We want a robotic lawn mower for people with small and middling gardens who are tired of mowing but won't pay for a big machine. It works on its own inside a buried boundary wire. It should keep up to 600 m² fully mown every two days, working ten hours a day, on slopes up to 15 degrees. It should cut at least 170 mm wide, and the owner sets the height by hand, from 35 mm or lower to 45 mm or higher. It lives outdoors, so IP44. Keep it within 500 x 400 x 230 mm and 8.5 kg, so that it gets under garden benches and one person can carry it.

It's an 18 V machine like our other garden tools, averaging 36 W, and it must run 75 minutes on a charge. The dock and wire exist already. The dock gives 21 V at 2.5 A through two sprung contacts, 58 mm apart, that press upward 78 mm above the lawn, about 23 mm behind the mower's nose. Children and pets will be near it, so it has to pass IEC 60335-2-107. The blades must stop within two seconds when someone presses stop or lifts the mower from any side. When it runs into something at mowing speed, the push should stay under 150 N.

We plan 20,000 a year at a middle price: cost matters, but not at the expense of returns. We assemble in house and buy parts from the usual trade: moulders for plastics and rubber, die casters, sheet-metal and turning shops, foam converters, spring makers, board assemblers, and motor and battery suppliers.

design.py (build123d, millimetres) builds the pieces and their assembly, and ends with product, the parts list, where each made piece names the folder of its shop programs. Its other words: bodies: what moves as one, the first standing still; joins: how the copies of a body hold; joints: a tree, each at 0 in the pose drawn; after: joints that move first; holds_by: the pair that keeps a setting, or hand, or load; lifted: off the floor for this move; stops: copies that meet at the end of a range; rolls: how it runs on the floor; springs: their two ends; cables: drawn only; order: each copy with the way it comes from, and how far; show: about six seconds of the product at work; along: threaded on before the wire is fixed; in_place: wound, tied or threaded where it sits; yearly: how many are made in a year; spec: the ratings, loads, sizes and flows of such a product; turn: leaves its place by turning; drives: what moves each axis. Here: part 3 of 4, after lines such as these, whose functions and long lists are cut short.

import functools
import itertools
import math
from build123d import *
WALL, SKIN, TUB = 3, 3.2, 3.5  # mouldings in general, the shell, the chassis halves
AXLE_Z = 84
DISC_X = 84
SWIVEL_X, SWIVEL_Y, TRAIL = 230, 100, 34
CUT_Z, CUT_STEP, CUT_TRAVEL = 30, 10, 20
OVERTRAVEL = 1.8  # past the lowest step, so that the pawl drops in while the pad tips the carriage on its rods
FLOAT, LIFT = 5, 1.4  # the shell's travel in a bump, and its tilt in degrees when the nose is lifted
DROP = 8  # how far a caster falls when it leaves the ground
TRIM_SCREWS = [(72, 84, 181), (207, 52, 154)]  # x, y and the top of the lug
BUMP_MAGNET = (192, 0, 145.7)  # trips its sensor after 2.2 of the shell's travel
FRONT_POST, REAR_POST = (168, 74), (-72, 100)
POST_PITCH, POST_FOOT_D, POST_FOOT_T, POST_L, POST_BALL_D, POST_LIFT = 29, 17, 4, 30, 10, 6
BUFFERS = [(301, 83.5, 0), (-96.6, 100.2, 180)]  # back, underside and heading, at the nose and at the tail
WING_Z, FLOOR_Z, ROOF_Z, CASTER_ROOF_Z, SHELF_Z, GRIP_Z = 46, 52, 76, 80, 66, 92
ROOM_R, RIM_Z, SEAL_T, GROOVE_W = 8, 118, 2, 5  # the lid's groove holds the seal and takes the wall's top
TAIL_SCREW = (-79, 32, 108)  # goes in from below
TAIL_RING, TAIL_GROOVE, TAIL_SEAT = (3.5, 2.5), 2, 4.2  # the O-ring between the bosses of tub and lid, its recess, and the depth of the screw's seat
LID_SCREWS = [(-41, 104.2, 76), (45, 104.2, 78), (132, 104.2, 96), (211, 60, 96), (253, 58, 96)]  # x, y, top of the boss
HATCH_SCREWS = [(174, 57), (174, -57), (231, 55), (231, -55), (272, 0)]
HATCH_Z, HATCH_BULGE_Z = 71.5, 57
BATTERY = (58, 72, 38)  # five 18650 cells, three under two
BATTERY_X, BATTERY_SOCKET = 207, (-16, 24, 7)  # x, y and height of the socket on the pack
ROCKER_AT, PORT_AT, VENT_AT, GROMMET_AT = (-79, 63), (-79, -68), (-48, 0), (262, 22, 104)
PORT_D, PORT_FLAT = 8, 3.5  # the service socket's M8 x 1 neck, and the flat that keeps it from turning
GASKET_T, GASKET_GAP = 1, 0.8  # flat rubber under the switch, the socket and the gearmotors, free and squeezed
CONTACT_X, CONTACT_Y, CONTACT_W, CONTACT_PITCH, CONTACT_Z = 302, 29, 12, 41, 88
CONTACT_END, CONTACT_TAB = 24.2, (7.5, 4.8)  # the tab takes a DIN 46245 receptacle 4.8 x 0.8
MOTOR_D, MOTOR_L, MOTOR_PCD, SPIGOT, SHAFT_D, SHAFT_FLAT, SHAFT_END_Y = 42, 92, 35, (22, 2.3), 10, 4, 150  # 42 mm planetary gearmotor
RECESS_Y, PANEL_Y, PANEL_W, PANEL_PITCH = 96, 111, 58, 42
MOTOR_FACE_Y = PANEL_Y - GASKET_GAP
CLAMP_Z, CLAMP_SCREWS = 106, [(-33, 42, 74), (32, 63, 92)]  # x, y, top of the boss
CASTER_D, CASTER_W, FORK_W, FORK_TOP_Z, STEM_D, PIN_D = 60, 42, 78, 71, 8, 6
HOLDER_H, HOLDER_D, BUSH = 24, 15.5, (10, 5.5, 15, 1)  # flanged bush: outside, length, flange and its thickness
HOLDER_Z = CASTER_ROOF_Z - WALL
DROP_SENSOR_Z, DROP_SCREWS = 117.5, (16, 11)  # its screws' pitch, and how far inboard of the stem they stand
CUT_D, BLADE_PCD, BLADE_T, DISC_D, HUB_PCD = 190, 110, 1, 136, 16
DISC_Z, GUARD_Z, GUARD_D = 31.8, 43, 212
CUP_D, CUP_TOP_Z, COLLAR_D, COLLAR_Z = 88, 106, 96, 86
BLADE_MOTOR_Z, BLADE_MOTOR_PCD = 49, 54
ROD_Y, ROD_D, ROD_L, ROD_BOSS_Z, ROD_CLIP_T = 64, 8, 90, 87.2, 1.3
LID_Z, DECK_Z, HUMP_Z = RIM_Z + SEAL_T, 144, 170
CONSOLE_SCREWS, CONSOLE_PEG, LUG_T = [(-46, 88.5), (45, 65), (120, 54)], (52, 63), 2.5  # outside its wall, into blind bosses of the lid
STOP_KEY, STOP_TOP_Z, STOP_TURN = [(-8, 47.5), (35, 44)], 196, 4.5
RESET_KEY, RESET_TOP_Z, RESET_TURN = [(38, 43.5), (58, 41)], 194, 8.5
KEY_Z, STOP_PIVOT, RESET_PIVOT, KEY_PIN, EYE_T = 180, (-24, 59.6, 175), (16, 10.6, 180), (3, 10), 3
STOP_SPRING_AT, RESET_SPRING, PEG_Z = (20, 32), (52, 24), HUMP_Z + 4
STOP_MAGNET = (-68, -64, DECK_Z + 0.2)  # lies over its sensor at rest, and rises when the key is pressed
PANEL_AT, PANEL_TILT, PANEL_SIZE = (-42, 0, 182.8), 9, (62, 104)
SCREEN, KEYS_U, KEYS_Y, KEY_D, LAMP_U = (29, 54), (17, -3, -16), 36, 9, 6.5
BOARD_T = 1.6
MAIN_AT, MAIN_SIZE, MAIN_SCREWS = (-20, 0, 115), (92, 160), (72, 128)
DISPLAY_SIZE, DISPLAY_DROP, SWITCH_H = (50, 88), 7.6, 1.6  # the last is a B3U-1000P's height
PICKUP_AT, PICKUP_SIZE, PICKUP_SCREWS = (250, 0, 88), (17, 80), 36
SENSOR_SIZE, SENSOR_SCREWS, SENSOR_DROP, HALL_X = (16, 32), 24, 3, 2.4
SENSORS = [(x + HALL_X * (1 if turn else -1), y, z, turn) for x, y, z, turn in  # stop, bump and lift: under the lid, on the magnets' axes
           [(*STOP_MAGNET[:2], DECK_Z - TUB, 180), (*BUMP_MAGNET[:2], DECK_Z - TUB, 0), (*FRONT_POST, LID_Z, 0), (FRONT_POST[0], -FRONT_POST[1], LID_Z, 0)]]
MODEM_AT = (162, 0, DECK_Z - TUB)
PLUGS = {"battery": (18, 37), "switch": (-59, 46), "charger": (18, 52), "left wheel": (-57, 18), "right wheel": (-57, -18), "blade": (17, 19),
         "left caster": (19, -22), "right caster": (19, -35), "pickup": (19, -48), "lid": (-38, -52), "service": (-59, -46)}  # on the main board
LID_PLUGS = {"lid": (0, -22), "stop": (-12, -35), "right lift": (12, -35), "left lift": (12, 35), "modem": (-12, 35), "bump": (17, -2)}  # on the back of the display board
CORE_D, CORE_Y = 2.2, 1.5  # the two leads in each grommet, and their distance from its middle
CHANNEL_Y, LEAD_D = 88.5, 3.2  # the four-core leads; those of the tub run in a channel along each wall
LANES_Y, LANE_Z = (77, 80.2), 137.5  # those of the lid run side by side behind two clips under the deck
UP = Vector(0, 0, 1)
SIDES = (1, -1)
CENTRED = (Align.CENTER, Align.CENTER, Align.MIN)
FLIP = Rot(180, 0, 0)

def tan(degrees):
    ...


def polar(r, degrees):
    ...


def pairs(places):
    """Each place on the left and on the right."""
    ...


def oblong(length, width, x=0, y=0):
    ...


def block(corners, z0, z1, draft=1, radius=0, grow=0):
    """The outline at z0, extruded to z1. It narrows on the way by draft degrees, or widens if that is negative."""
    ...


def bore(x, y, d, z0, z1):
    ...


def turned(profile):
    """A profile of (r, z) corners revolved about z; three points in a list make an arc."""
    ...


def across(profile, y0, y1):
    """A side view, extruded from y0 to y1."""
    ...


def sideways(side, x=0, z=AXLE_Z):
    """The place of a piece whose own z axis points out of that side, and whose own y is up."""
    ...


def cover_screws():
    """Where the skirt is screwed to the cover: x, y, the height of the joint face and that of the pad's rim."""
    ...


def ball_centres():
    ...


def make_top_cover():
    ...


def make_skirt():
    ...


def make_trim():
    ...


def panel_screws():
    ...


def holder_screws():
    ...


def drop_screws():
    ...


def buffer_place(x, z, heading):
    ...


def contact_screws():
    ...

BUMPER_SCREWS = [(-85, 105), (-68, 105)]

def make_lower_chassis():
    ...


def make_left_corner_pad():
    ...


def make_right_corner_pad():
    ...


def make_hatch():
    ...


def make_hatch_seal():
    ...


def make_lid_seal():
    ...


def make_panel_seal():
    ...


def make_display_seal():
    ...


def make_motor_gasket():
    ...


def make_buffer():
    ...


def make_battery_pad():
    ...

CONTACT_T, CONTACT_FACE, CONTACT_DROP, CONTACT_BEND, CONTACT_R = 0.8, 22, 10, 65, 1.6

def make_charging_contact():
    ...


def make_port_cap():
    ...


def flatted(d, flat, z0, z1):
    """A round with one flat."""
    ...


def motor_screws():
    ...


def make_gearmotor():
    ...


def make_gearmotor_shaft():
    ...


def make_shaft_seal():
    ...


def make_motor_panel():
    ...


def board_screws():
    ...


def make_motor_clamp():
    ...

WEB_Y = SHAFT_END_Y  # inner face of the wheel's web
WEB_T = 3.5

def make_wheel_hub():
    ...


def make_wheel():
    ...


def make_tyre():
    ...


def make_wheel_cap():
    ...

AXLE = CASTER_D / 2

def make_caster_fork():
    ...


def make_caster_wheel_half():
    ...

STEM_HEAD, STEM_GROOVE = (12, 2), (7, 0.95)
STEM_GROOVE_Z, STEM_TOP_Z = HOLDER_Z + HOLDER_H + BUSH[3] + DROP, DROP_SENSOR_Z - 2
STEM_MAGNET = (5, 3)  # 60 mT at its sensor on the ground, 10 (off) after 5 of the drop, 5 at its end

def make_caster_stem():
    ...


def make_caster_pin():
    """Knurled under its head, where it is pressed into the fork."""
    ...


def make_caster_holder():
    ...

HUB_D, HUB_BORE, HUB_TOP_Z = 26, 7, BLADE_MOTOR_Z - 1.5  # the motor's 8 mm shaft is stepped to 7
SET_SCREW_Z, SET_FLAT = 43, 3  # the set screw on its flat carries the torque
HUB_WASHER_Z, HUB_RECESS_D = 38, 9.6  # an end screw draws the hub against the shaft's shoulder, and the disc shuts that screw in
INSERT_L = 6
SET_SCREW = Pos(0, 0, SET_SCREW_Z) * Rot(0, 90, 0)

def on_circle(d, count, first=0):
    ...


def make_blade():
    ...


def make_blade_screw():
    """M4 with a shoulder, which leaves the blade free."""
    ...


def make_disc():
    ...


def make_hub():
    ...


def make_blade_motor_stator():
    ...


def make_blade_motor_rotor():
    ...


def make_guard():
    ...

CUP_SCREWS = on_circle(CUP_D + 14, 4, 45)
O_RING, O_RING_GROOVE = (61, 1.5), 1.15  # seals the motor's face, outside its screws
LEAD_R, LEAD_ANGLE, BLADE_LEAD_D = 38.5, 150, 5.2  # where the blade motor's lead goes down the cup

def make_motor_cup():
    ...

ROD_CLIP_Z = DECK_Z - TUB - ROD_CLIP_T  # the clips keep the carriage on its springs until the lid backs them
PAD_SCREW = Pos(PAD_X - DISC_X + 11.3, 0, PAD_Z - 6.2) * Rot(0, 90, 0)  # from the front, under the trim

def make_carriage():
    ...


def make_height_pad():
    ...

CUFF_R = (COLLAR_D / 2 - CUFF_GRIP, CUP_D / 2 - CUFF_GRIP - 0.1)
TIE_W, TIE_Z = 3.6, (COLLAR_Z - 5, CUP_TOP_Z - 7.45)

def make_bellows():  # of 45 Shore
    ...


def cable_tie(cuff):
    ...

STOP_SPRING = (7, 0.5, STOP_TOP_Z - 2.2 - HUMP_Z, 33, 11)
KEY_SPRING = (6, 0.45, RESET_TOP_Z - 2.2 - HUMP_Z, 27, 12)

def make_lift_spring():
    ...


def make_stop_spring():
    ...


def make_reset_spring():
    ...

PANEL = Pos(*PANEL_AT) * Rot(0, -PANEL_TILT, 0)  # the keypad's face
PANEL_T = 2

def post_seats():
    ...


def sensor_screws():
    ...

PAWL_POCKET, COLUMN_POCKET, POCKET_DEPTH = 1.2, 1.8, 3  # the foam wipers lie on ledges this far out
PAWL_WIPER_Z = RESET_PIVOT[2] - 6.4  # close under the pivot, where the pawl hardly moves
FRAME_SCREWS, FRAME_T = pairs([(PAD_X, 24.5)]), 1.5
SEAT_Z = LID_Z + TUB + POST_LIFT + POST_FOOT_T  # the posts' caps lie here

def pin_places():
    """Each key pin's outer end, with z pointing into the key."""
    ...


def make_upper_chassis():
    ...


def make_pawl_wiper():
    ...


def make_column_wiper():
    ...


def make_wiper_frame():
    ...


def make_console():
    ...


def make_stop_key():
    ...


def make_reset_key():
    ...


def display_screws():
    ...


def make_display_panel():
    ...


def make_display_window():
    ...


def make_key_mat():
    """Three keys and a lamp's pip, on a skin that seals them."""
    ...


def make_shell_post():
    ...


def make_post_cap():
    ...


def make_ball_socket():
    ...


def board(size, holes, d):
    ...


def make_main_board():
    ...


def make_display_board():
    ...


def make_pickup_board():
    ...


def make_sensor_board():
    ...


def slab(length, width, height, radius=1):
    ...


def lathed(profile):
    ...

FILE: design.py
def make_battery():
    with BuildPart() as pack:
        Box(*BATTERY, align=CENTRED)
        fillet(pack.edges().filter_by(Axis.Z), 4)
        with Locations((*BATTERY_SOCKET[:2], BATTERY[2])):
            Box(9, 14, BATTERY_SOCKET[2], align=CENTRED)
    return pack.part


def make_modem():
    with BuildPart() as modem:
        add(board((26, 40), [(0, s * SENSOR_SCREWS / 2) for s in SIDES], 2.4))
        with Locations((0, 0, BOARD_T)):
            Box(20, 16, 2.6, align=CENTRED)
    return modem.part


def make_rocker():
    """Round rocker switch for a panel hole of 20."""
    catch = -TUB - GASKET_GAP - 0.05
    with BuildPart() as switch:
        add(turned([(0, -17), (9, -17), (9.9, -3), (9.9, 0), (11.5, 0), (11.5, 1.4), (10.5, 2.2), (0, 2.2)]))
        add([Rot(0, 0, a) * block(oblong(4, 6, 9.6), -13, -0.5, 0) for a in (0, 180)], mode=Mode.SUBTRACT)
        add([Rot(0, 0, a) * across([(7.9, -14), (8.9, -14), (10.4, catch - 0.75), (10.4, catch), (9.5, catch)], -2, 2) for a in (0, 180)])  # spring catches
        add(bore(0, 0, 17, 2, 8) & across([(-9, 2), (9, 2), (9, 6.5), (0, 3.4), (-9, 3)], -10, 10))
    return switch.part


def tapping_screw(d, length):
    head, high = 1.89 * d, 0.83 * d
    with BuildPart() as screw:
        add(turned([(0, -length), (0.1 * d, -length), (d / 2, 0.8 * d - length), (d / 2, 0), (head / 2, 0), (head / 2, 0.58 * high), (0.64 * d, high), (0, high)]))
        add([block(oblong(a, b), high, high / 2, 0) for a, b in ((d, d / 5), (d / 5, d))], mode=Mode.SUBTRACT)
    return screw.part


def button_screw(d, length):
    with BuildPart() as screw:
        add(turned([(0, -length), (0.39 * d, -length), (d / 2, 0.12 * d - length), (d / 2, 0), (0.95 * d, 0), [(0.95 * d, 0.08 * d), (0.72 * d, 0.37 * d), (0.39 * d, 0.55 * d)], (0, 0.55 * d)]))
        add(block(on_circle(0.7 * d, 6), 0.55 * d, 0.2 * d, 0), mode=Mode.SUBTRACT)
    return screw.part


def tube(outer, inner, z0, z1):
    return lathed([(inner / 2, z0), (outer / 2, z0), (outer / 2, z1), (inner / 2, z1)])


def slug(d, length):
    return lathed([(0, 0), (d / 2, 0), (d / 2, length), (0, length)])


def dowel(d, length):
    return lathed([(0, 0), (0.4 * d, 0), (d / 2, d / 10), (d / 2, length - d / 10), (0.4 * d, length), (0, length)])


def make_grommet():
    with BuildPart() as grommet:
        add(turned([(0, -3), (4, -3), (4.9, -1.6), (4.4, -1.6), (4.4, 1.6), (5.5, 1.6), (5.5, 3), (0, 3)]))
        with Locations(*((0, s * CORE_Y) for s in SIDES)):
            Hole(CORE_D / 2 - 0.05)
    return grommet.part


def make_service_socket():
    with BuildPart() as socket:
        add([turned([(5, -7), (7.25, -7), (7.25, 0), (0, 0), (0, -2), (5, -2)]), flatted(PORT_D, PORT_FLAT, 0, 12)])
    return socket.part


def make_bush():
    outer, length, flange, thick = BUSH
    r = STEM_D / 2 + 0.04
    return lathed([(r + 0.4, -thick), (flange / 2, -thick), (flange / 2, 0), (outer / 2, 0), (outer / 2, length - thick - 0.4), (outer / 2 - 0.3, length - thick), (r, length - thick), (r, 0.4 - thick)])


def make_drop_sensor():
    pitch, reach = DROP_SCREWS
    with BuildPart() as sensor:
        Box(28.6, 9, 6.4, align=CENTRED)
        with Locations((0, -reach + 1.5)):
            Box(28.6, 10, LUG_T, align=CENTRED)
        with Locations(*((s * pitch / 2, -reach) for s in SIDES)):
            Hole(1.6)
    return sensor.part


RECEPTACLE_L = 15


def make_receptacle():
    length, width = CONTACT_TAB
    with BuildPart() as receptacle:
        with Locations((0, RECEPTACLE_L / 2, CONTACT_T / 2)):
            Box(width + 2.2, RECEPTACLE_L, 3.2)
        with Locations((0, length / 2)):
            Box(width, length, CONTACT_T - 0.04, align=CENTRED, mode=Mode.SUBTRACT)
    return receptacle.part


def o_ring(inside, cord):
    with BuildPart() as ring:
        Torus((inside + cord) / 2, cord / 2)
    return ring.part


def make_set_screw():
    with BuildPart() as screw:
        add(turned([(0, -8), (1.25, -8), (2, -7.25), (2, -0.4), (1.6, 0), (0, 0)]))
        add(block(on_circle(2.3, 6), 0, -2.5, 0), mode=Mode.SUBTRACT)
    return screw.part


def make_socket_nut():
    with BuildPart() as nut:
        with BuildSketch():
            RegularPolygon(6.5, 6, major_radius=False, rotation=30)
            Circle(PORT_D / 2, mode=Mode.SUBTRACT)
        extrude(amount=4)
    return nut.part


def make_clip():
    with BuildPart() as clip:
        add(tube(14, STEM_GROOVE[0], 0, 0.9))
        add(block([(0, -2.9), (8, -4.2), (8, 4.2), (0, 2.9)], 0, 1, 0), mode=Mode.SUBTRACT)
    return clip.part


CUTTER = Pos(DISC_X, 0, 0)
CASTERS = [Pos(SWIVEL_X, s * SWIVEL_Y, 0) for s in SIDES]
CONTACTS = [Pos(CONTACT_X, s * CONTACT_Y, CONTACT_Z) * Rot(0, 0, 90 - 90 * s) for s in SIDES]
BLADES = [CUTTER * Rot(0, 0, a) * Pos(BLADE_PCD / 2, 0, 0) for a in (0, 120, 240)]
BATTERY_Z = HATCH_Z + WALL + 2
POSTS = [(x, y, z - POST_L) for x, y, z in ball_centres()]
ON_PANEL = PANEL * Pos(0, 0, -DISPLAY_DROP)

if __name__ == "__main__":
    screw_22, screw_29, screw_35 = tapping_screw(2.2, 6.5), tapping_screw(2.9, 9.5), tapping_screw(3.5, 13)
    screw_m4, screw_m4_short, screw_m4_long, screw_m5 = button_screw(4, 10), button_screw(4, 8), button_screw(4, 12), button_screw(5, 12)
    motor, shaft, panel, panel_seal, shaft_seal = make_gearmotor(), make_gearmotor_shaft(), make_motor_panel(), make_panel_seal(), make_shaft_seal()
    wheel, tyre, wheel_cap, washer = make_wheel(), make_tyre(), make_wheel_cap(), tube(10, 5.3, 0, 1)
    fork, half, stem, holder, pin, clip = make_caster_fork(), make_caster_wheel_half(), make_caster_stem(), make_caster_holder(), make_caster_pin(), make_clip()
    bush, drop_sensor, stem_magnet = make_bush(), make_drop_sensor(), slug(*STEM_MAGNET)
    motor_gasket, wheel_hub, buffer, grommet, receptacle = make_motor_gasket(), make_wheel_hub(), make_buffer(), make_grommet(), make_receptacle()
    key_pin, rod_clip, tail_ring = dowel(*KEY_PIN), tube(15, ROD_D - 0.04, 0, ROD_CLIP_T), o_ring(*TAIL_RING)
    blade, blade_screw, insert, rod, magnet = make_blade(), make_blade_screw(), tube(5, 4, -INSERT_L, 0), dowel(ROD_D, ROD_L), slug(6, 3)
    lift_spring, stop_spring, reset_spring, key_mat = make_lift_spring(), make_stop_spring(), make_reset_spring(), make_key_mat()
    stalk, post_cap, socket, sensor, contact = make_shell_post(), make_post_cap(), make_ball_socket(), make_sensor_board(), make_charging_contact()
    assembly = Compound(children=[
        Pos(0, 0, 0) * make_lower_chassis(),  # Lower chassis-1
        Pos(0, 0, 0) * make_upper_chassis(),  # Upper chassis-1
        Pos(0, 0, RIM_Z - 0.5) * make_lid_seal(),  # Lid seal-1
        *[Pos(x, y, z + WALL) * screw_35 for x, y, z in pairs(LID_SCREWS)],  # Lid screw
        *[Pos(x, y, z - TAIL_SEAT) * FLIP * screw_35 for x, y, z in pairs([TAIL_SCREW])],  # Lid screw
        *[Pos(x, y, z - TAIL_GROOVE + TAIL_RING[1] / 2) * tail_ring for x, y, z in pairs([TAIL_SCREW])],  # Tail ring
        Pos(0, 0, 0) * make_left_corner_pad(),  # Left corner pad-1
        Pos(0, 0, 0) * make_right_corner_pad(),  # Right corner pad-1
        *[Pos(x, y, FLOOR_Z - WALL) * FLIP * screw_35 for x, y in pairs(BUMPER_SCREWS)],  # Pad screw
        Pos(0, 0, 0) * make_hatch(),  # Hatch-1
        Pos(0, 0, HATCH_Z + WALL) * make_hatch_seal(),  # Hatch seal-1
        *[Pos(x, y, HATCH_Z) * FLIP * screw_35 for x, y in HATCH_SCREWS],  # Hatch screw
        Pos(BATTERY_X, 0, BATTERY_Z) * make_battery(),  # Battery-1
        Pos(BATTERY_X + 15, 0, BATTERY_Z + BATTERY[2]) * make_battery_pad(),  # Battery pad-1
        *[at * contact for at in CONTACTS],  # Charging contact
        *[at * Pos(0, CONTACT_END + 0.5) * receptacle for at in CONTACTS],  # Receptacle
        *[buffer_place(*at) * buffer for at in BUFFERS],  # Buffer
        *[Pos(x, y, CONTACT_Z + CONTACT_T) * screw_29 for x, y in contact_screws()],  # Contact screw
        Pos(*ROCKER_AT, SHELF_Z - GASKET_GAP) * FLIP * Rot(0, 0, 90) * make_rocker(),  # Main switch-1
        Pos(*ROCKER_AT, SHELF_Z - GASKET_GAP) * tube(23, 19.8, 0, GASKET_T),  # Switch gasket-1
        Pos(*PORT_AT, SHELF_Z - GASKET_GAP) * tube(14.5, PORT_D, 0, GASKET_T),  # Socket gasket-1
        Pos(*PORT_AT, SHELF_Z - GASKET_GAP) * make_service_socket(),  # Service socket-1
        Pos(*PORT_AT, SHELF_Z + TUB) * make_socket_nut(),  # Socket nut-1
        Pos(*PORT_AT, SHELF_Z) * make_port_cap(),  # Port cap-1
        Pos(*VENT_AT, FLOOR_Z + TUB) * lathed([(1.5, -TUB - 1.5), (2.9, -TUB - 1.5), (3.4, -TUB), (3.15, -TUB), (3.15, 0), (5, 0), (5, 2), (0, 2), (0, 1), (1.5, 1)]),  # Vent-1
        *[Pos(*at) * Rot(0, 90, 0) * grommet for at in pairs([GROMMET_AT])],  # Grommet
        Pos(*MAIN_AT) * make_main_board(),  # Main board-1
        *[Pos(x, y, MAIN_AT[2] + BOARD_T) * screw_29 for x, y in board_screws()],  # Board screw
        Pos(*PICKUP_AT) * make_pickup_board(),  # Pickup board-1
        *[Pos(*PICKUP_AT) * Pos(0, s * PICKUP_SCREWS / 2, BOARD_T) * screw_29 for s in SIDES],  # Board screw
        *[Pos(x, y, z - SENSOR_DROP) * Rot(0, 0, turn) * FLIP * sensor for x, y, z, turn in SENSORS],  # Sensor board
        Pos(*MODEM_AT[:2], MODEM_AT[2] - SENSOR_DROP) * FLIP * make_modem(),  # Modem-1
        *[Pos(x, y, z - SENSOR_DROP - BOARD_T) * FLIP * screw_22 for x, y, z in sensor_screws()],  # Sensor screw
        *[sideways(s) * motor for s in SIDES],  # Gearmotor
        *[sideways(s) * shaft for s in SIDES],  # Gearmotor shaft
        *[sideways(s) * panel for s in SIDES],  # Motor panel
        *[sideways(s) * Pos(0, 0, RECESS_Y - 0.7) * panel_seal for s in SIDES],  # Panel seal
        *[sideways(s) * Pos(0, 0, PANEL_Y - GASKET_T) * motor_gasket for s in SIDES],  # Motor gasket
        *[sideways(s) * Pos(0, 0, PANEL_Y + WALL) * shaft_seal for s in SIDES],  # Shaft seal
        *[sideways(s) * Pos(x, y, PANEL_Y + WALL) * screw_m4 for s in SIDES for x, y in motor_screws()],  # Gearmotor screw
        *[sideways(s) * Pos(x, y, PANEL_Y + WALL) * screw_35 for s in SIDES for x, y in panel_screws()],  # Panel screw
        Pos(0, 0, 0) * make_motor_clamp(),  # Motor clamp-1
        *[Pos(x, y, z + WALL) * screw_35 for x, y, z in pairs(CLAMP_SCREWS)],  # Clamp screw
        *[sideways(s) * wheel for s in SIDES],  # Wheel
        *[sideways(s) * wheel_hub for s in SIDES],  # Wheel hub
        *[sideways(s) * tyre for s in SIDES],  # Tyre
        *[sideways(s) * wheel_cap for s in SIDES],  # Wheel cap
        *[sideways(s) * Pos(0, 0, WEB_Y + WEB_T) * washer for s in SIDES],  # Wheel washer
        *[sideways(s) * Pos(0, 0, WEB_Y + WEB_T + 1) * screw_m5 for s in SIDES],  # Wheel screw
        *[at * Pos(0, 0, HOLDER_Z) * holder for at in CASTERS],  # Caster holder
        *[at * Pos(x, y, HOLDER_Z) * FLIP * screw_35 for at in CASTERS for x, y in holder_screws()],  # Holder screw
        *[at * end * bush for at in CASTERS for end in (Pos(0, 0, HOLDER_Z), Pos(0, 0, HOLDER_Z + HOLDER_H) * FLIP)],  # Caster bush
        *[at * Pos(0, 0, DROP_SENSOR_Z) * Rot(0, 0, 90 - 90 * s) * drop_sensor for at, s in zip(CASTERS, SIDES)],  # Drop sensor
        *[Pos(x, y, DROP_SENSOR_Z + LUG_T) * screw_29 for x, y in drop_screws()],  # Drop sensor screw
        *[at * Pos(0, 0, STEM_TOP_Z - STEM_MAGNET[1]) * stem_magnet for at in CASTERS],  # Stem magnet
        *[at * fork for at in CASTERS],  # Caster fork
        *[at * stem for at in CASTERS],  # Caster stem
        *[at * Pos(0, 0, STEM_GROOVE_Z + 0.02) * clip for at in CASTERS],  # Stem clip
        *[at * sideways(s, TRAIL, AXLE) * pin for at, s in zip(CASTERS, SIDES)],  # Caster pin
        *[at * sideways(s, TRAIL, AXLE) * half for at in CASTERS for s in SIDES],  # Caster wheel half
        *[Pos(DISC_X, s * ROD_Y, ROOF_Z + TUB) * rod for s in SIDES],  # Guide rod
        *[Pos(DISC_X, s * ROD_Y, ROD_CLIP_Z) * rod_clip for s in SIDES],  # Rod clip
        *[Pos(DISC_X, s * ROD_Y, ROOF_Z + TUB) * lift_spring for s in SIDES],  # Lift spring
        CUTTER * make_carriage(),  # Carriage-1
        CUTTER * make_height_pad(),  # Height pad-1
        CUTTER * PAD_SCREW * screw_29,  # Height screw-1
        Pos(0, 0, DECK_Z) * make_column_wiper(),  # Column wiper-1
        Pos(0, 0, DECK_Z + POCKET_DEPTH) * make_wiper_frame(),  # Wiper frame-1
        *[Pos(x, y, DECK_Z + POCKET_DEPTH + FRAME_T) * screw_22 for x, y in FRAME_SCREWS],  # Frame screw
        Pos(0, 0, PAWL_WIPER_Z) * make_pawl_wiper(),  # Pawl wiper-1
        CUTTER * make_motor_cup(),  # Motor cup-1
        CUTTER * Pos(0, 0, BLADE_MOTOR_Z - O_RING_GROOVE + O_RING[1] / 2) * o_ring(*O_RING),  # O-ring-1
        *[CUTTER * Pos(x, y, CUP_TOP_Z - WALL) * FLIP * screw_29 for x, y in CUP_SCREWS],  # Cup screw
        CUTTER * make_bellows(),  # Bellows-1
        CUTTER * Pos(0, 0, TIE_Z[0]) * Rot(0, 0, 30) * cable_tie(CUFF_R[0]),  # Collar tie-1
        CUTTER * Pos(0, 0, TIE_Z[1]) * cable_tie(CUFF_R[1]),  # Cup tie-1
        CUTTER * make_blade_motor_stator(),  # Blade motor stator-1
        CUTTER * make_blade_motor_rotor(),  # Blade motor rotor-1
        *[CUTTER * Pos(x, y, GUARD_Z + WALL) * FLIP * screw_m4_short for x, y in on_circle(BLADE_MOTOR_PCD, 3, 60)],  # Stator screw
        CUTTER * make_guard(),  # Guard-1

        *[CUTTER * Pos(x, y, GUARD_Z) * FLIP * screw_m4_long for x, y in on_circle(BLADE_MOTOR_PCD, 3)],  # Guard screw
        CUTTER * make_hub(),  # Hub-1
        CUTTER * SET_SCREW * Pos(0, 0, SET_FLAT + 8) * make_set_screw(),  # Set screw-1
        CUTTER * Pos(0, 0, HUB_WASHER_Z - 0.8) * tube(9, 4.3, 0, 0.8),  # Hub washer-1
        CUTTER * Pos(0, 0, HUB_WASHER_Z - 0.8) * FLIP * screw_m4_short,  # Hub screw-1
        CUTTER * make_disc(),  # Disc-1
        *[CUTTER * Pos(x, y, DISC_Z + 0.6) * FLIP * screw_m4_long for x, y in on_circle(HUB_PCD, 3, 60)],  # Disc screw
        *[at * Pos(0, 0, DISC_Z) * FLIP * insert for at in BLADES],  # Insert
        *[at * Pos(0, 0, CUT_Z) * blade for at in BLADES],  # Blade
        *[at * Pos(0, 0, DISC_Z) * FLIP * blade_screw for at in BLADES],  # Blade screw
        Pos(0, 0, 0) * make_console(),  # Console-1
        *[Pos(x, y, DECK_Z + LUG_T) * screw_29 for x, y in pairs(CONSOLE_SCREWS)],  # Console screw
        Pos(0, 0, 0) * make_stop_key(),  # Stop key-1
        *[Pos(x, y, HUMP_Z) * stop_spring for x, y in pairs([STOP_SPRING_AT])],  # Stop spring
        *[at * key_pin for at in pin_places()],  # Key pin
        Pos(0, 0, 0) * make_reset_key(),  # Reset key-1
        *[Pos(x, y, HUMP_Z) * reset_spring for x, y in pairs([RESET_SPRING])],  # Reset spring
        PANEL * make_display_panel(),  # Display panel-1
        PANEL * Pos(0, 0, -PANEL_T - 2.2) * make_display_seal(),  # Display seal-1
        PANEL * Pos(0, 0, -1) * make_display_window(),  # Display window-1
        *[PANEL * Pos(0, s * KEYS_Y, 0) * key_mat for s in SIDES],  # Key mat
        ON_PANEL * make_display_board(),  # Display board-1
        ON_PANEL * Pos(0.5, 0, BOARD_T) * slab(SCREEN[0] + 3, SCREEN[1] + 3, 3.6),  # Display-1
        *[ON_PANEL * Pos(x, y, 0) * FLIP * screw_22 for x, y in display_screws()],  # Display screw
        *[Pos(*at) * stalk for at in POSTS],  # Shell post
        *[Pos(x, y, SEAT_Z) * post_cap for x, y in post_seats()],  # Post cap
        *[Pos(x + s * POST_PITCH / 2, y, SEAT_Z + 2) * screw_29 for x, y in post_seats() for s in SIDES],  # Cap screw
        *[Pos(*at) * magnet for at in [STOP_MAGNET, BUMP_MAGNET, *POSTS[:2]]],  # Magnet
        Pos(0, 0, 0) * make_top_cover(),  # Top cover-1
        Pos(0, 0, 0) * make_skirt(),  # Skirt-1
        Pos(0, 0, 0) * make_trim(),  # Trim-1
        *[Pos(*at) * socket for at in ball_centres()],  # Ball socket
        *[Pos(x + s * POST_PITCH / 2, y, z - 5) * FLIP * screw_29 for x, y, z in ball_centres() for s in SIDES],  # Socket screw
        *[Pos(x, y, z - 2.2) * FLIP * screw_29 for x, y, z, rim in cover_screws()],  # Skirt screw
        *[Pos(x, y, z - 2.2) * FLIP * screw_29 for x, y, z in pairs(TRIM_SCREWS)],  # Trim screw
    ])


def made(name, material, finish, **more):
    return {name: {"folder": name.lower().replace(" ", "_"), "material": material, "finish": finish, **more}}


def bought(what, *names, **more):
    return {name: {"bought": what, **more} for name in names}


def copies(name, *numbers):
    """Copies by their numbers; a single number n means 1 to n."""
    return [f"{name}-{k}" for k in (numbers if len(numbers) > 1 else range(1, numbers[0] + 1))]


def tapped(d, pitch, places, z0, z1):
    return [{"male": False, "d": d, "pitch": pitch, "from": [x, y, z0], "to": [x, y, z1]} for x, y in places]


def put(names, way, travel):
    return {"put": [names] if isinstance(names, str) else names, "from": way, "travel": travel}


def group(name, *steps):
    return {"group": name, "steps": list(steps)}


def first(*names):
    return {"put": list(names)}


def cable(d, colour, corners, moving=0):
    """A lead from corner to corner, bent to 3.2 d. Its last corners, so many as moving, ride on the carriage."""
    corners = [Vector(*p) for p in corners]
    ways = [(b - a).normalized() for a, b in zip(corners, corners[1:])]
    backs = [0, *(3.2 * d * tan(a.get_angle(b) / 2) for a, b in zip(ways, ways[1:])), 0]
    through = []
    for k, way in enumerate(ways):
        room = (corners[k + 1] - corners[k]).length / max(backs[k] + backs[k + 1], 0.1)
        ends = [(k, corners[k] + way * backs[k] * min(room, 1)), (k + 1, corners[k + 1] - way * backs[k + 1])]
        through += [["carriage" if i >= len(corners) - moving else "chassis", [round(v, 1) for v in p], [round(v, 3) for v in way]] for i, p in ends[:1 + (room > 1.1 or k == len(ways) - 1)]]
    return {"d": d, "finish": colour + " plastic", "through": through}


def beside(offset, corners):
    """The same way, so far to the left of it."""
    points = [Vector(*p) for p in corners]
    lefts = [v.normalized() if v.length > 4 else Vector() for v in (UP.cross(b - a) for a, b in zip(points, points[1:]))]
    mitres = [lefts[0 if lefts[0].length else 1], *(a + b for a, b in zip(lefts, lefts[1:])), lefts[-1 if lefts[-1].length else -2]]
    return [tuple(p + m * (offset / max(m.dot(m) / 2, 1))) for p, m in zip(points, mitres)]


def on_side(side, corners):
    return [(x, side * y, z) for x, y, z in corners]


def plugged(name, rise):
    """A lead's start on the main board, and its first corner."""
    return [(*PLUGS[name], MAIN_AT[2] + BOARD_T + 1), (*PLUGS[name], rise)]


def along_wall(name, rise, down, z, until):
    """From a plug down to the channel at the wall on its side, and forward."""
    return plugged(name, rise) + on_side(math.copysign(1, PLUGS[name][1]), [(*down, rise), (*down, z), (down[0] + 12, CHANNEL_Y, z), (until, CHANNEL_Y, z)])


def to_grommet(side, y, z):
    """From the channel past the battery, and out through that side's grommet."""
    x, *hole = GROMMET_AT
    return on_side(side, [(184, y, z), (241, y, z), (x - 13, *hole), (x + 10, *hole)])


def on_display(name, drop):
    """A lead's start on the back of the display board, and its first corner."""
    return [tuple((ON_PANEL * Pos(*LID_PLUGS[name], -depth)).position) for depth in (1, drop)]


def along_lane(name, drop, down, lane, until):
    """From the display board forward, out under the hump's wall, and along a lane under the deck."""
    start, (x, y) = on_display(name, drop), down
    return start + on_side(math.copysign(1, LID_PLUGS[name][1]), [(x, y, start[1][2]), (x, y, LANE_Z), (x + 10, LANES_Y[lane], LANE_Z), (until, LANES_Y[lane], LANE_Z)])


def into_sensor(n, run):
    x, y, z, turn = SENSORS[n]
    return [(x + back * (1 if turn else -1), y, z - SENSOR_DROP - 4) for back in (run, 4)]


def into_contact(side):
    y = CONTACT_Y + CONTACT_END + 0.5 + RECEPTACLE_L
    return on_side(side, [(CONTACT_X - 16, y + 7.5, CONTACT_Z + 7), *((CONTACT_X, y + run, CONTACT_Z + CONTACT_T / 2) for run in (7.5, 0))])


def into_drop_sensor(side):
    return on_side(side, [(276, 66, 111), (259, SWIVEL_Y, 112), *((SWIVEL_X + run, SWIVEL_Y, DROP_SENSOR_Z + 3.2) for run in (21, 14.3))])


BATTERY_PLUG = (BATTERY_X + BATTERY_SOCKET[0], BATTERY_SOCKET[1], BATTERY_Z + BATTERY[2] + BATTERY_SOCKET[2])
BATTERY_WAY = along_wall("battery", 131, (57, 62), 95, 142) + [(160, 56, 95), (160, BATTERY_PLUG[1], 97), (160, BATTERY_PLUG[1], 130), (*BATTERY_PLUG[:2], 130), BATTERY_PLUG]
CHARGER_WAY = along_wall("charger", 131, (48, 72), 103, 174) + to_grommet(1, 41, 109)
DROP_WAY = along_wall("right caster", 131, (57, 62), 97, 168) + to_grommet(-1, 41, 108)
SWITCH_WAY = [*plugged("switch", 133), (*ROCKER_AT, 133), (*ROCKER_AT, SHELF_Z - GASKET_GAP + 17)]
LEAD_AT = (DISC_X + polar(LEAD_R, LEAD_ANGLE)[0], polar(LEAD_R, LEAD_ANGLE)[1])

DARK, BLACK, GREY = "#45434b plastic", "#2e2d33 plastic", "#5a5960 plastic"
ABOVE, BELOW, AHEAD = [0, 0, 1], [0, 0, -1], [1, 0, 0]
PANEL_UP = [-math.sin(math.radians(PANEL_TILT)), 0, math.cos(math.radians(PANEL_TILT))]
PANEL_DOWN = [-v for v in PANEL_UP]
HANDS = [(1, "left", 1), (2, "right", -1)]
GEARMOTOR = "brushless gear motor 42 mm, 18 V 20 W, three planetary stages 61:1, 64 rpm, with Hall sensors"
BLADE_MOTOR = "brushless outer-rotor motor 69 mm, 18 V 40 W, 3500 rpm, with Hall sensors"


def four(name, n):
    """The four copies of side n."""
    return copies(name, *range(4 * n - 3, 4 * n + 1))


def two(name, n):
    return copies(name, 2 * n - 1, 2 * n)


product = {
    "name": "Robotic lawn mower",
    "yearly": 20000,
    "pieces": {
        **made("Top cover", "ASA", "#e9e5de plastic"), **made("Skirt", "ASA", DARK), **made("Trim", "ASA", "#b9bac2 plastic"),
        **made("Lower chassis", "PP-GF30", BLACK), **made("Upper chassis", "PP-GF30", BLACK), **made("Hatch", "PP-GF30", BLACK),
        **made("Left corner pad", "PP-GF30", BLACK), **made("Right corner pad", "PP-GF30", BLACK),
        **made("Lid seal", "foam", "black foam"), **made("Hatch seal", "foam", "black foam"), **made("Panel seal", "foam", "black foam"),
        **made("Display seal", "foam", "black foam"), **made("Battery pad", "foam", "black foam"), **made("Pawl wiper", "foam", "black foam"), **made("Column wiper", "foam", "black foam"),
        **made("Charging contact", "phosphor bronze", "nickel"), **made("Port cap", "rubber EPDM", "black rubber"),
        **made("Buffer", "rubber EPDM", "black rubber"), **made("Motor gasket", "rubber EPDM", "black rubber"), **made("Wheel hub", "sintered stainless steel", "steel"),
        **made("Motor panel", "PA6-GF30", BLACK), **made("Motor clamp", "PP-GF30", BLACK),
        **made("Wheel", "PP-GF30", BLACK), **made("Tyre", "TPE", "#48454a rubber"), **made("Wheel cap", "ASA", "#3d3c49 plastic"),
        **made("Caster fork", "PA6-GF30", BLACK), **made("Caster wheel half", "PP", DARK), **made("Caster holder", "PA6-GF30", BLACK),
        **made("Caster stem", "stainless steel 304", "stainless steel"), **made("Caster pin", "stainless steel 304", "stainless steel"),
        **made("Carriage", "acetal (POM)", BLACK), **made("Height pad", "ASA", DARK), **made("Motor cup", "PP-GF30", BLACK), **made("Bellows", "rubber EPDM", "black rubber"),
        **made("Guard", "PP-GF30", BLACK), **made("Disc", "PA6-GF30", DARK), **made("Blade", "stainless steel 420", "stainless steel"),
        **made("Hub", "aluminium 6061-T6", "aluminium", threads=tapped(4, 0.7, on_circle(HUB_PCD, 3, 60), DISC_Z + 3, HUB_TOP_Z) +
               [{"male": False, "d": 4, "pitch": 0.7, "from": [HUB_D / 2, 0, SET_SCREW_Z], "to": [HUB_BORE / 2, 0, SET_SCREW_Z]}]),
        **made("Lift spring", "stainless steel 304", "stainless steel"), **made("Stop spring", "stainless steel 304", "stainless steel"), **made("Reset spring", "stainless steel 304", "stainless steel"),
        **made("Console", "ASA", DARK), **made("Stop key", "ASA", "#e8393c plastic"), **made("Reset key", "ASA", GREY),
        **made("Display panel", "ASA", GREY), **made("Display window", "PC", "clear"), **made("Key mat", "silicone", "#c9c9cd rubber"),
        **made("Shell post", "rubber EPDM", "black rubber"), **made("Post cap", "acetal (POM)", BLACK), **made("Wiper frame", "acetal (POM)", BLACK), **made("Ball socket", "acetal (POM)", BLACK),
        **made("Main board", "FR4", "green"), **made("Display board", "FR4", "green"), **made("Pickup board", "FR4", "green"), **made("Sensor board", "FR4", "green"),
        **bought(GEARMOTOR, "Gearmotor", finish="steel", material="steel", grams=520, threads=tapped(4, 0.7, motor_screws(), MOTOR_FACE_Y, MOTOR_FACE_Y - 9)),
        **bought(GEARMOTOR, "Gearmotor shaft", finish="steel", material="steel", grams=45, threads=tapped(5, 0.8, [(0, 0)], SHAFT_END_Y, SHAFT_END_Y - 12)),
        **bought(BLADE_MOTOR, "Blade motor stator", finish="aluminium", material="steel", grams=205, threads=tapped(4, 0.7, on_circle(BLADE_MOTOR_PCD, 6), BLADE_MOTOR_Z, BLADE_MOTOR_Z + 6.5)),
        **bought(BLADE_MOTOR, "Blade motor rotor", finish="zinc steel", material="steel", grams=125, threads=tapped(4, 0.7, [(0, 0)], HUB_WASHER_Z + 0.3, HUB_WASHER_Z + 10.3)),
        **bought("lithium-ion battery pack 18 V 3.5 Ah, 5 cells 18650 that take a charge of 2.5 A, with protection board, thermistor and keyed 3-pole socket", "Battery", finish="#2d5fa8 plastic", material="plastic", grams=400),
        **bought("graphic LCD module 128 x 64, 3.3 V 0.1 W", "Display", finish="#8e9890 plastic", material="glass", grams=12),
        **bought("LTE-M modem module with antenna, 5 V 2 W", "Modem", finish="green", material="FR4", grams=12),
        **bought("round rocker switch 20 mm, 24 V 10 A, IP65", "Main switch", finish=BLACK, material="plastic", grams=8),
        **bought("sealed 4-pole panel socket M8 x 1, with a flat", "Service socket", finish=BLACK, material="plastic", grams=4, threads=[{"male": True, "d": PORT_D, "pitch": 1, "from": [0, 0, 0], "to": [0, 0, 12]}]),
        **bought("flat rubber gasket 20 x 23 x 1", "Switch gasket", finish="black rubber", material="rubber EPDM", grams=0.2),
        **bought("flat rubber gasket 8 x 14.5 x 1", "Socket gasket", finish="black rubber", material="rubber EPDM", grams=0.1),
        **bought("press-in membrane vent for a 6 mm hole", "Vent", finish="black rubber", material="TPE", grams=1),
        **bought("rubber sealing grommet for an 8 mm hole and two leads of 2.2", "Grommet", finish="black rubber", material="rubber", grams=1),
        **bought("insulated crimp receptacle 4.8 x 0.8, DIN 46245", "Receptacle", finish="#b8322b plastic", material="brass", grams=0.7),
        **bought("potted flange-mount Hall switch, 3.3 V, open drain, on at 18 mT and off at 12, with a three-core lead", "Drop sensor", finish=BLACK, material="plastic", grams=4),
        **bought("radial shaft seal 10 x 19 x 5", "Shaft seal", finish="black rubber", material="rubber NBR", grams=2),
        **bought("stainless shoulder screw M4 x 6, shoulder 5.5 x 1.8, cross recess", "Blade screw", finish="stainless steel", material="stainless steel", grams=2,
                 threads=[{"male": True, "d": 4, "pitch": 0.7, "from": [0, 0, 0], "to": [0, 0, -6]}]),
        **bought("TAPPING 3.5x13", "Lid screw", "Pad screw", "Hatch screw", "Panel screw", "Holder screw", "Clamp screw", finish="stainless steel"),
        **bought("TAPPING 2.9x9.5", "Contact screw", "Board screw", "Cup screw", "Console screw", "Cap screw", "Socket screw", "Skirt screw", "Trim screw", "Height screw", "Drop sensor screw", finish="stainless steel"),
        **bought("TAPPING 2.2x6.5", "Sensor screw", "Display screw", "Frame screw", finish="stainless steel"),
        **bought("ISO7380 M4x10", "Gearmotor screw", finish="stainless steel"), **bought("ISO7380 M4x8", "Stator screw", "Hub screw", finish="stainless steel"),
        **bought("ISO7380 M4x12", "Disc screw", "Guard screw", finish="stainless steel"), **bought("ISO7380 M5x12", "Wheel screw", finish="stainless steel"), **bought("ISO7089 M5", "Wheel washer"),
        **bought("flanged polymer plain bush 8 x 10 x 5.5", "Caster bush", finish="#d9d3b8 plastic", material="acetal (POM)", grams=0.4),
        **bought("stainless push-on retaining washer for a shaft of 8, 15 x 1.3", "Rod clip", finish="stainless steel", material="stainless steel", grams=0.4),
        **bought("DIN6799 7", "Stem clip"), **bought("ISO4035 M8x1", "Socket nut"), **bought("INSERT M4x6", "Insert"), **bought("MAGNET 6x3", "Magnet"), **bought("MAGNET 5x3", "Stem magnet"),
        **bought("ISO2338 8x90", "Guide rod", finish="stainless steel"), **bought("ISO2338 3x10", "Key pin", finish="stainless steel"), **bought("ISO7089 M4", "Hub washer"),
        **bought("ISO4026 M4x8", "Set screw", finish="stainless steel"), **bought("ORING 61x1.5", "O-ring"), **bought("ORING 3.5x2.5", "Tail ring"),
        **bought("nylon cable tie 3.6 x 370, cut short", "Collar tie", finish=BLACK, material="PA6", grams=1.5), **bought("nylon cable tie 3.6 x 370, cut shorter", "Cup tie", finish=BLACK, material="PA6", grams=1.4),
    },
    "bodies": {
        "chassis": ["Lower chassis-1"],
        **{f"{hand} wheel": [f"{name}-{n}" for name in ("Gearmotor shaft", "Wheel hub", "Wheel", "Tyre", "Wheel cap", "Wheel washer", "Wheel screw")] for n, hand, s in HANDS},
        **{f"{hand} fork": [f"{name}-{n}" for name in ("Caster fork", "Caster stem", "Stem clip", "Stem magnet", "Caster pin")] for n, hand, s in HANDS},
        **{f"{hand} caster": two("Caster wheel half", n) for n, hand, s in HANDS},
        "carriage": ["Carriage-1", "Height pad-1", "Height screw-1", "Motor cup-1", "Cup tie-1", "O-ring-1", "Blade motor stator-1", "Guard-1", *copies("Cup screw", 4), *copies("Stator screw", 3), *copies("Guard screw", 3)],
        "disc": ["Blade motor rotor-1", "Hub-1", "Set screw-1", "Hub washer-1", "Hub screw-1", "Disc-1", *copies("Disc screw", 3), *copies("Insert", 3), *copies("Blade screw", 3)],
        **{f"blade {n}": [f"Blade-{n}"] for n in (1, 2, 3)},
        "stop key": ["Stop key-1", "Magnet-1", *two("Key pin", 1)],
        "reset key": ["Reset key-1", *two("Key pin", 2)],
        "shell": ["Top cover-1", "Skirt-1", "Trim-1", "Magnet-2", *copies("Ball socket", 4), *copies("Socket screw", 8), *copies("Skirt screw", 8), *copies("Trim screw", 4)],
    },
    # The M4 and M5 screws carry a locking patch. Foam that is glued is self-adhesive; the caster wheels are welded by ultrasound. Magnets go in south pole down.
    "joins": [
        *([f"Tyre-{n}", f"Wheel-{n}", "overmould"] for n in (1, 2)), *([f"Wheel cap-{n}", f"Wheel-{n}", "snap"] for n in (1, 2)),
        *([f"Shaft seal-{n}", f"Motor panel-{n}", "press"] for n in (1, 2)),
        *([f"Caster stem-{n}", f"Caster fork-{n}", "press"] for n in (1, 2)), *([f"Caster pin-{n}", f"Caster fork-{n}", "press"] for n in (1, 2)),
        *([*two("Caster wheel half", n), "weld"] for n in (1, 2)), *([bush, f"Caster holder-{n}", "press"] for n in (1, 2) for bush in two("Caster bush", n)),
        *([f"Stem magnet-{n}", f"Caster stem-{n}", "glue"] for n in (1, 2)), *([f"Wheel-{n}", f"Wheel hub-{n}", "overmould"] for n in (1, 2)),
        *([f"Rod clip-{n}", f"Guide rod-{n}", "press"] for n in (1, 2)), *([pin, key, "press"] for n, key in ((1, "Stop key-1"), (2, "Reset key-1")) for pin in two("Key pin", n)),
        *([f"Buffer-{n}", "Lower chassis-1", "press"] for n in (1, 2)), *([f"Receptacle-{n}", f"Charging contact-{n}", "press"] for n in (1, 2)),
        ["Lid seal-1", "Upper chassis-1", "press"], ["Hatch seal-1", "Hatch-1", "press"],
        *([f"Guide rod-{n}", "Lower chassis-1", "press"] for n in (1, 2)),  # the lid's sockets shut the rods in, and steady their tops
        *([f"Insert-{n}", "Disc-1", "press"] for n in (1, 2, 3)),  # knurled, and melted in
        *([f"Panel seal-{n}", f"Motor panel-{n}", "glue"] for n in (1, 2)),
        ["Collar tie-1", "Bellows-1", "clamp"],  # the cup tie squeezes the upper cuff in the same way, under the cup's ears, and travels with the carriage
        ["Pawl wiper-1", "Upper chassis-1", "press"], ["Column wiper-1", "Upper chassis-1", "press"],
        ["Magnet-1", "Stop key-1", "glue"], ["Magnet-2", "Trim-1", "glue"], ["Magnet-3", "Shell post-1", "press"], ["Magnet-4", "Shell post-2", "press"],
        ["Main switch-1", "Lower chassis-1", "snap"], ["Vent-1", "Lower chassis-1", "press"], ["Port cap-1", "Service socket-1", "press"],
        ["Display window-1", "Display panel-1", "glue"], ["Display seal-1", "Display panel-1", "glue"], ["Display-1", "Display board-1", "solder"], ["Battery pad-1", "Battery-1", "glue"],
    ],
    "joints": [
        *({"name": f"{hand} wheel", "type": "hinge", "on": "chassis", "moves": f"{hand} wheel", "at": [0, s * MOTOR_FACE_Y, AXLE_Z], "axis": [0, 1, 0]} for n, hand, s in HANDS),
        *({"name": f"{hand} swivel", "type": "turn-slide", "on": "chassis", "moves": f"{hand} fork", "at": [SWIVEL_X, s * SWIVEL_Y, HOLDER_Z], "axis": ABOVE,
           "range": {"slide": [-DROP, 0], "turn": [-180, 180]}, "holds_by": "load", "lifted": True} for n, hand, s in HANDS),  # it swivels all round, and drops when the mower is picked up
        *({"name": f"{hand} caster", "type": "hinge", "on": f"{hand} fork", "moves": f"{hand} caster", "at": [SWIVEL_X + TRAIL, s * SWIVEL_Y, AXLE], "axis": [0, 1, 0]} for n, hand, s in HANDS),
        {"name": "height", "type": "slide", "on": "chassis", "moves": "carriage", "at": [DISC_X, ROD_Y, CUP_TOP_Z], "axis": ABOVE, "range": [-OVERTRAVEL, CUT_TRAVEL],
         "after": {"reset": RESET_TURN}, "holds_by": ["Reset key-1", "Carriage-1"]},  # only rising needs the reset key: the pawl clicks in by itself on the way down
        {"name": "disc", "type": "hinge", "on": "carriage", "moves": "disc", "at": [DISC_X, 0, BLADE_MOTOR_Z], "axis": ABOVE},
        *({"name": f"blade {n + 1}", "type": "hinge", "on": "disc", "moves": f"blade {n + 1}", "at": [DISC_X + x, y, CUT_Z], "axis": ABOVE} for n, (x, y) in enumerate(on_circle(BLADE_PCD, 3))),
        {"name": "stop", "type": "hinge", "on": "chassis", "moves": "stop key", "at": [STOP_PIVOT[0], 0, STOP_PIVOT[2]], "axis": [0, 1, 0], "range": [0, STOP_TURN]},
        {"name": "reset", "type": "hinge", "on": "chassis", "moves": "reset key", "at": [RESET_PIVOT[0], 0, RESET_PIVOT[2]], "axis": [0, 1, 0], "range": [0, RESET_TURN]},
        {"name": "shell", "type": "turn-slide", "on": "chassis", "moves": "shell", "at": [REAR_POST[0], 0, ball_centres()[-1][2]], "axis": [1, 0, 0], "about": [0, -1, 0],
         "range": {"slide": [-FLOAT, FLOAT], "turn": [0, LIFT]}},  # the shell floats sideways as well
    ],
    "stops": [
        {"joint": "height", "at": CUT_TRAVEL, "between": ["Carriage-1", "Rod clip-1"]}, {"joint": "height", "at": -OVERTRAVEL, "between": ["Carriage-1", "Lower chassis-1"]},
        {"joint": "stop", "at": 0, "between": ["Stop key-1", "Upper chassis-1"]}, {"joint": "stop", "at": STOP_TURN, "between": ["Stop key-1", "Upper chassis-1"]},
        {"joint": "reset", "at": 0, "between": ["Reset key-1", "Carriage-1"]}, {"joint": "reset", "at": RESET_TURN, "between": ["Reset key-1", "Upper chassis-1"]},
        *({"joint": f"{hand} swivel.slide", "at": at, "between": [f"{name}-{n}", bush]} for n, hand, s in HANDS for at, name, bush in zip((0, -DROP), ("Caster fork", "Stem clip"), two("Caster bush", n))),
        *({"joint": "shell.slide", "at": -s * FLOAT, "between": ["Skirt-1", f"Buffer-{n}"]} for n, s in enumerate(SIDES, 1)),
    ],
    "springs": [
        *({"copy": f"Lift spring-{n}", "from": ["chassis", [DISC_X, s * ROD_Y, ROOF_Z + TUB]], "to": ["carriage", [DISC_X, s * ROD_Y, CUP_TOP_Z]]} for n, hand, s in HANDS),
        *({"copy": f"Stop spring-{n}", "from": ["chassis", [x, y, HUMP_Z]], "to": ["stop key", [x, y, HUMP_Z + STOP_SPRING[2]]]} for n, (x, y) in enumerate(pairs([STOP_SPRING_AT]), 1)),
        *({"copy": f"Reset spring-{n}", "from": ["chassis", [RESET_SPRING[0], s * RESET_SPRING[1], HUMP_Z]], "to": ["reset key", [RESET_SPRING[0], s * RESET_SPRING[1], HUMP_Z + KEY_SPRING[2]]]} for n, hand, s in HANDS),
        {"copy": "Bellows-1", "from": ["chassis", [DISC_X, 0, COLLAR_Z - 6]], "to": ["carriage", [DISC_X, 0, CUP_TOP_Z - WALL - 0.3]]},
        *({"copy": f"Shell post-{n + 1}", "from": ["chassis", [x, y, z]], "to": ["shell", [x, y, z + POST_L + POST_BALL_D / 2]]} for n, (x, y, z) in enumerate(POSTS)),  # they bend; in a lift the front two rise in their caps, and the shell's weight sets them down
    ],
    "drives": [
        *({"joint": f"{hand} wheel", "by": [f"Gearmotor-{n}", f"Gearmotor shaft-{n}"], "rated": 2, "peak": 4, "speed": 384} for n, hand, s in HANDS),
        {"joint": "disc", "by": ["Blade motor stator-1", "Blade motor rotor-1"], "rated": 0.1, "peak": 0.17, "speed": 21000},
    ],
    "rolls": {"along": [1, 0, 0], "wheels": [*([f"{hand} wheel", f"Tyre-{n}"] for n, hand, s in HANDS), *([f"{hand} caster", *two("Caster wheel half", n)] for n, hand, s in HANDS)]},
    "order": [
        first("Lower chassis-1"),
        put("Bellows-1", ABOVE, 60), {"put": ["Collar tie-1"], "in_place": "tied"},  # while the tub is still empty
        put([*copies("Guide rod", 2), "Vent-1", *copies("Charging contact", 2), "Pickup board-1"], ABOVE, 60), put(copies("Buffer", 2) + copies("Tail ring", 2), ABOVE, 20),
        put(copies("Contact screw", 4) + copies("Board screw", 5, 6), ABOVE, 40), *(put(f"Receptacle-{n}", [0, s, 0], 10) for n, hand, s in HANDS),
        put(["Switch gasket-1", "Socket gasket-1"], BELOW, 20), put(["Main switch-1", "Service socket-1"], BELOW, 40), put("Socket nut-1", ABOVE, 20), put("Port cap-1", BELOW, 30), put(copies("Grommet", 2), AHEAD, 12),
        *(step for n, hand, s in HANDS for step in (
            group(f"{hand} drive", first(f"Gearmotor-{n}", f"Gearmotor shaft-{n}"), put(f"Motor gasket-{n}", [0, s, 0], 50), put(f"Motor panel-{n}", [0, s, 0], 60), put([f"Shaft seal-{n}", *four("Gearmotor screw", n)], [0, s, 0], 50),
                  put(f"Panel seal-{n}", [0, -s, 0], 90)),
            put(f"@{hand} drive", [0, s, 0], 170), put(four("Panel screw", n), [0, s, 0], 30))),
        put("Motor clamp-1", ABOVE, 60), put(copies("Clamp screw", 4), ABOVE, 50), put("Main board-1", ABOVE, 30), put(copies("Board screw", 4), ABOVE, 30),
        put(copies("Lift spring", 2), ABOVE, 80),
        group("cutter", first("Motor cup-1"), put("O-ring-1", ABOVE, 70), put(["Blade motor stator-1", "Blade motor rotor-1"], ABOVE, 80), put(copies("Stator screw", 3), BELOW, 20),
              put("Hub-1", BELOW, 20), put("Hub washer-1", BELOW, 10), put("Hub screw-1", BELOW, 15), put("Set screw-1", AHEAD, 12), put("Carriage-1", ABOVE, 30), put(copies("Cup screw", 4), BELOW, 20)),
        put("@cutter", ABOVE, 150), put(copies("Rod clip", 2), ABOVE, 35), {"put": ["Cup tie-1"], "in_place": "tied"},  # against the clips, the cup's cuff stands above the tub's rim
        group("display", first("Display panel-1"), put("Display window-1", PANEL_UP, 10), put([*copies("Key mat", 2), "Display seal-1"], PANEL_DOWN, 15),
              group("display board", first("Display board-1"), put("Display-1", PANEL_UP, 10)), put("@display board", PANEL_DOWN, 15), put(copies("Display screw", 4), PANEL_DOWN, 15)),
        group("stop key", first("Stop key-1"), put("Magnet-1", BELOW, 10)),
        group("lid", first("Upper chassis-1"), put([*copies("Sensor board", 4), "Modem-1"], BELOW, 90), put(copies("Sensor screw", 10), BELOW, 30), put("Lid seal-1", BELOW, 50), put(["Pawl wiper-1", "Column wiper-1"], ABOVE, 30),
              put("Wiper frame-1", ABOVE, 30), put(copies("Frame screw", 2), ABOVE, 30),
              put("@display", PANEL_UP, 30), put(copies("Reset spring", 2), ABOVE, 20), put("Reset key-1", ABOVE, 70), *(put(f"Key pin-{n + 2}", [0, s, 0], 12) for n, hand, s in HANDS),
              put(copies("Stop spring", 2), ABOVE, 20), put("@stop key", ABOVE, 60), *(put(f"Key pin-{n}", [0, s, 0], 12) for n, hand, s in HANDS),
              put("Console-1", ABOVE, 60), put(copies("Console screw", 6), ABOVE, 60)),
        put("@lid", ABOVE, 100), put(copies("Lid screw", 10), ABOVE, 50), put(copies("Lid screw", 11, 12), BELOW, 70), put("Height pad-1", ABOVE, 50), put("Height screw-1", AHEAD, 25),
        *(group(f"post {n}", first(f"Shell post-{n}"), put(f"Magnet-{n + 2}", BELOW, 10)) for n in (1, 2)),
        put(["@post 1", "@post 2", *copies("Shell post", 3, 4)], ABOVE, 30), put(copies("Post cap", 4), ABOVE, 40), put(copies("Cap screw", 8), ABOVE, 30),
        group("battery", first("Battery-1"), put("Battery pad-1", ABOVE, 10)), put("@battery", BELOW, 80),
        group("hatch", first("Hatch-1"), put("Hatch seal-1", ABOVE, 10)), put("@hatch", BELOW, 40), put(copies("Hatch screw", 5), BELOW, 30),
        *(step for n, hand, s in HANDS for step in (
            group(f"{hand} holder", first(f"Caster holder-{n}"), put(f"Caster bush-{2 * n - 1}", BELOW, 10), put(f"Caster bush-{2 * n}", ABOVE, 10)),
            put(f"@{hand} holder", BELOW, 60), put(four("Holder screw", n), BELOW, 30),
            group(f"{hand} caster wheel", first(f"Caster wheel half-{2 * n - 1}"), put(f"Caster wheel half-{2 * n}", [0, -1, 0], 10)),
            group(f"{hand} caster", first(f"Caster fork-{n}"), put(f"Caster stem-{n}", BELOW, 70), put(f"Stem magnet-{n}", ABOVE, 10), put(f"@{hand} caster wheel", BELOW, 60), put(f"Caster pin-{n}", [0, s, 0], 75)),
            put(f"@{hand} caster", BELOW, 70), put(f"Stem clip-{n}", [-1, 0, 0], 11))),
        put(copies("Drop sensor", 2), ABOVE, 20), put(copies("Drop sensor screw", 4), ABOVE, 20),
        put("Guard-1", BELOW, 30), put(copies("Guard screw", 3), BELOW, 20),
        group("disc", first("Disc-1"), put(copies("Insert", 3), BELOW, 10), put(copies("Blade", 3), BELOW, 10), put(copies("Blade screw", 3), BELOW, 15)),
        put("@disc", BELOW, 30), put(copies("Disc screw", 3), BELOW, 20),
        put(["Left corner pad-1", "Right corner pad-1"], BELOW, 90), put(copies("Pad screw", 4), BELOW, 20),
        *(step for n, hand, s in HANDS for step in (
            group(f"{hand} wheel", first(f"Wheel hub-{n}"), put(f"Wheel-{n}", [0, s, 0], 35), {"put": [f"Tyre-{n}"], "in_place": "poured"}),  # each is injected over the last
            put(f"@{hand} wheel", [0, s, 0], 70),
            put(f"Wheel washer-{n}", [0, s, 0], 30), put(f"Wheel screw-{n}", [0, s, 0], 40), put(f"Wheel cap-{n}", [0, s, 0], 40))),
        group("trim", first("Trim-1"), put("Magnet-2", BELOW, 10)),

        group("shell", first("Top cover-1"), put("@trim", BELOW, 80), put(copies("Trim screw", 4), BELOW, 20), put(copies("Ball socket", 4), BELOW, 30), put(copies("Socket screw", 8), BELOW, 20),
              put("Skirt-1", BELOW, 80), put(copies("Skirt screw", 8), BELOW, 20)),
        put("@shell", ABOVE, 150),
    ],
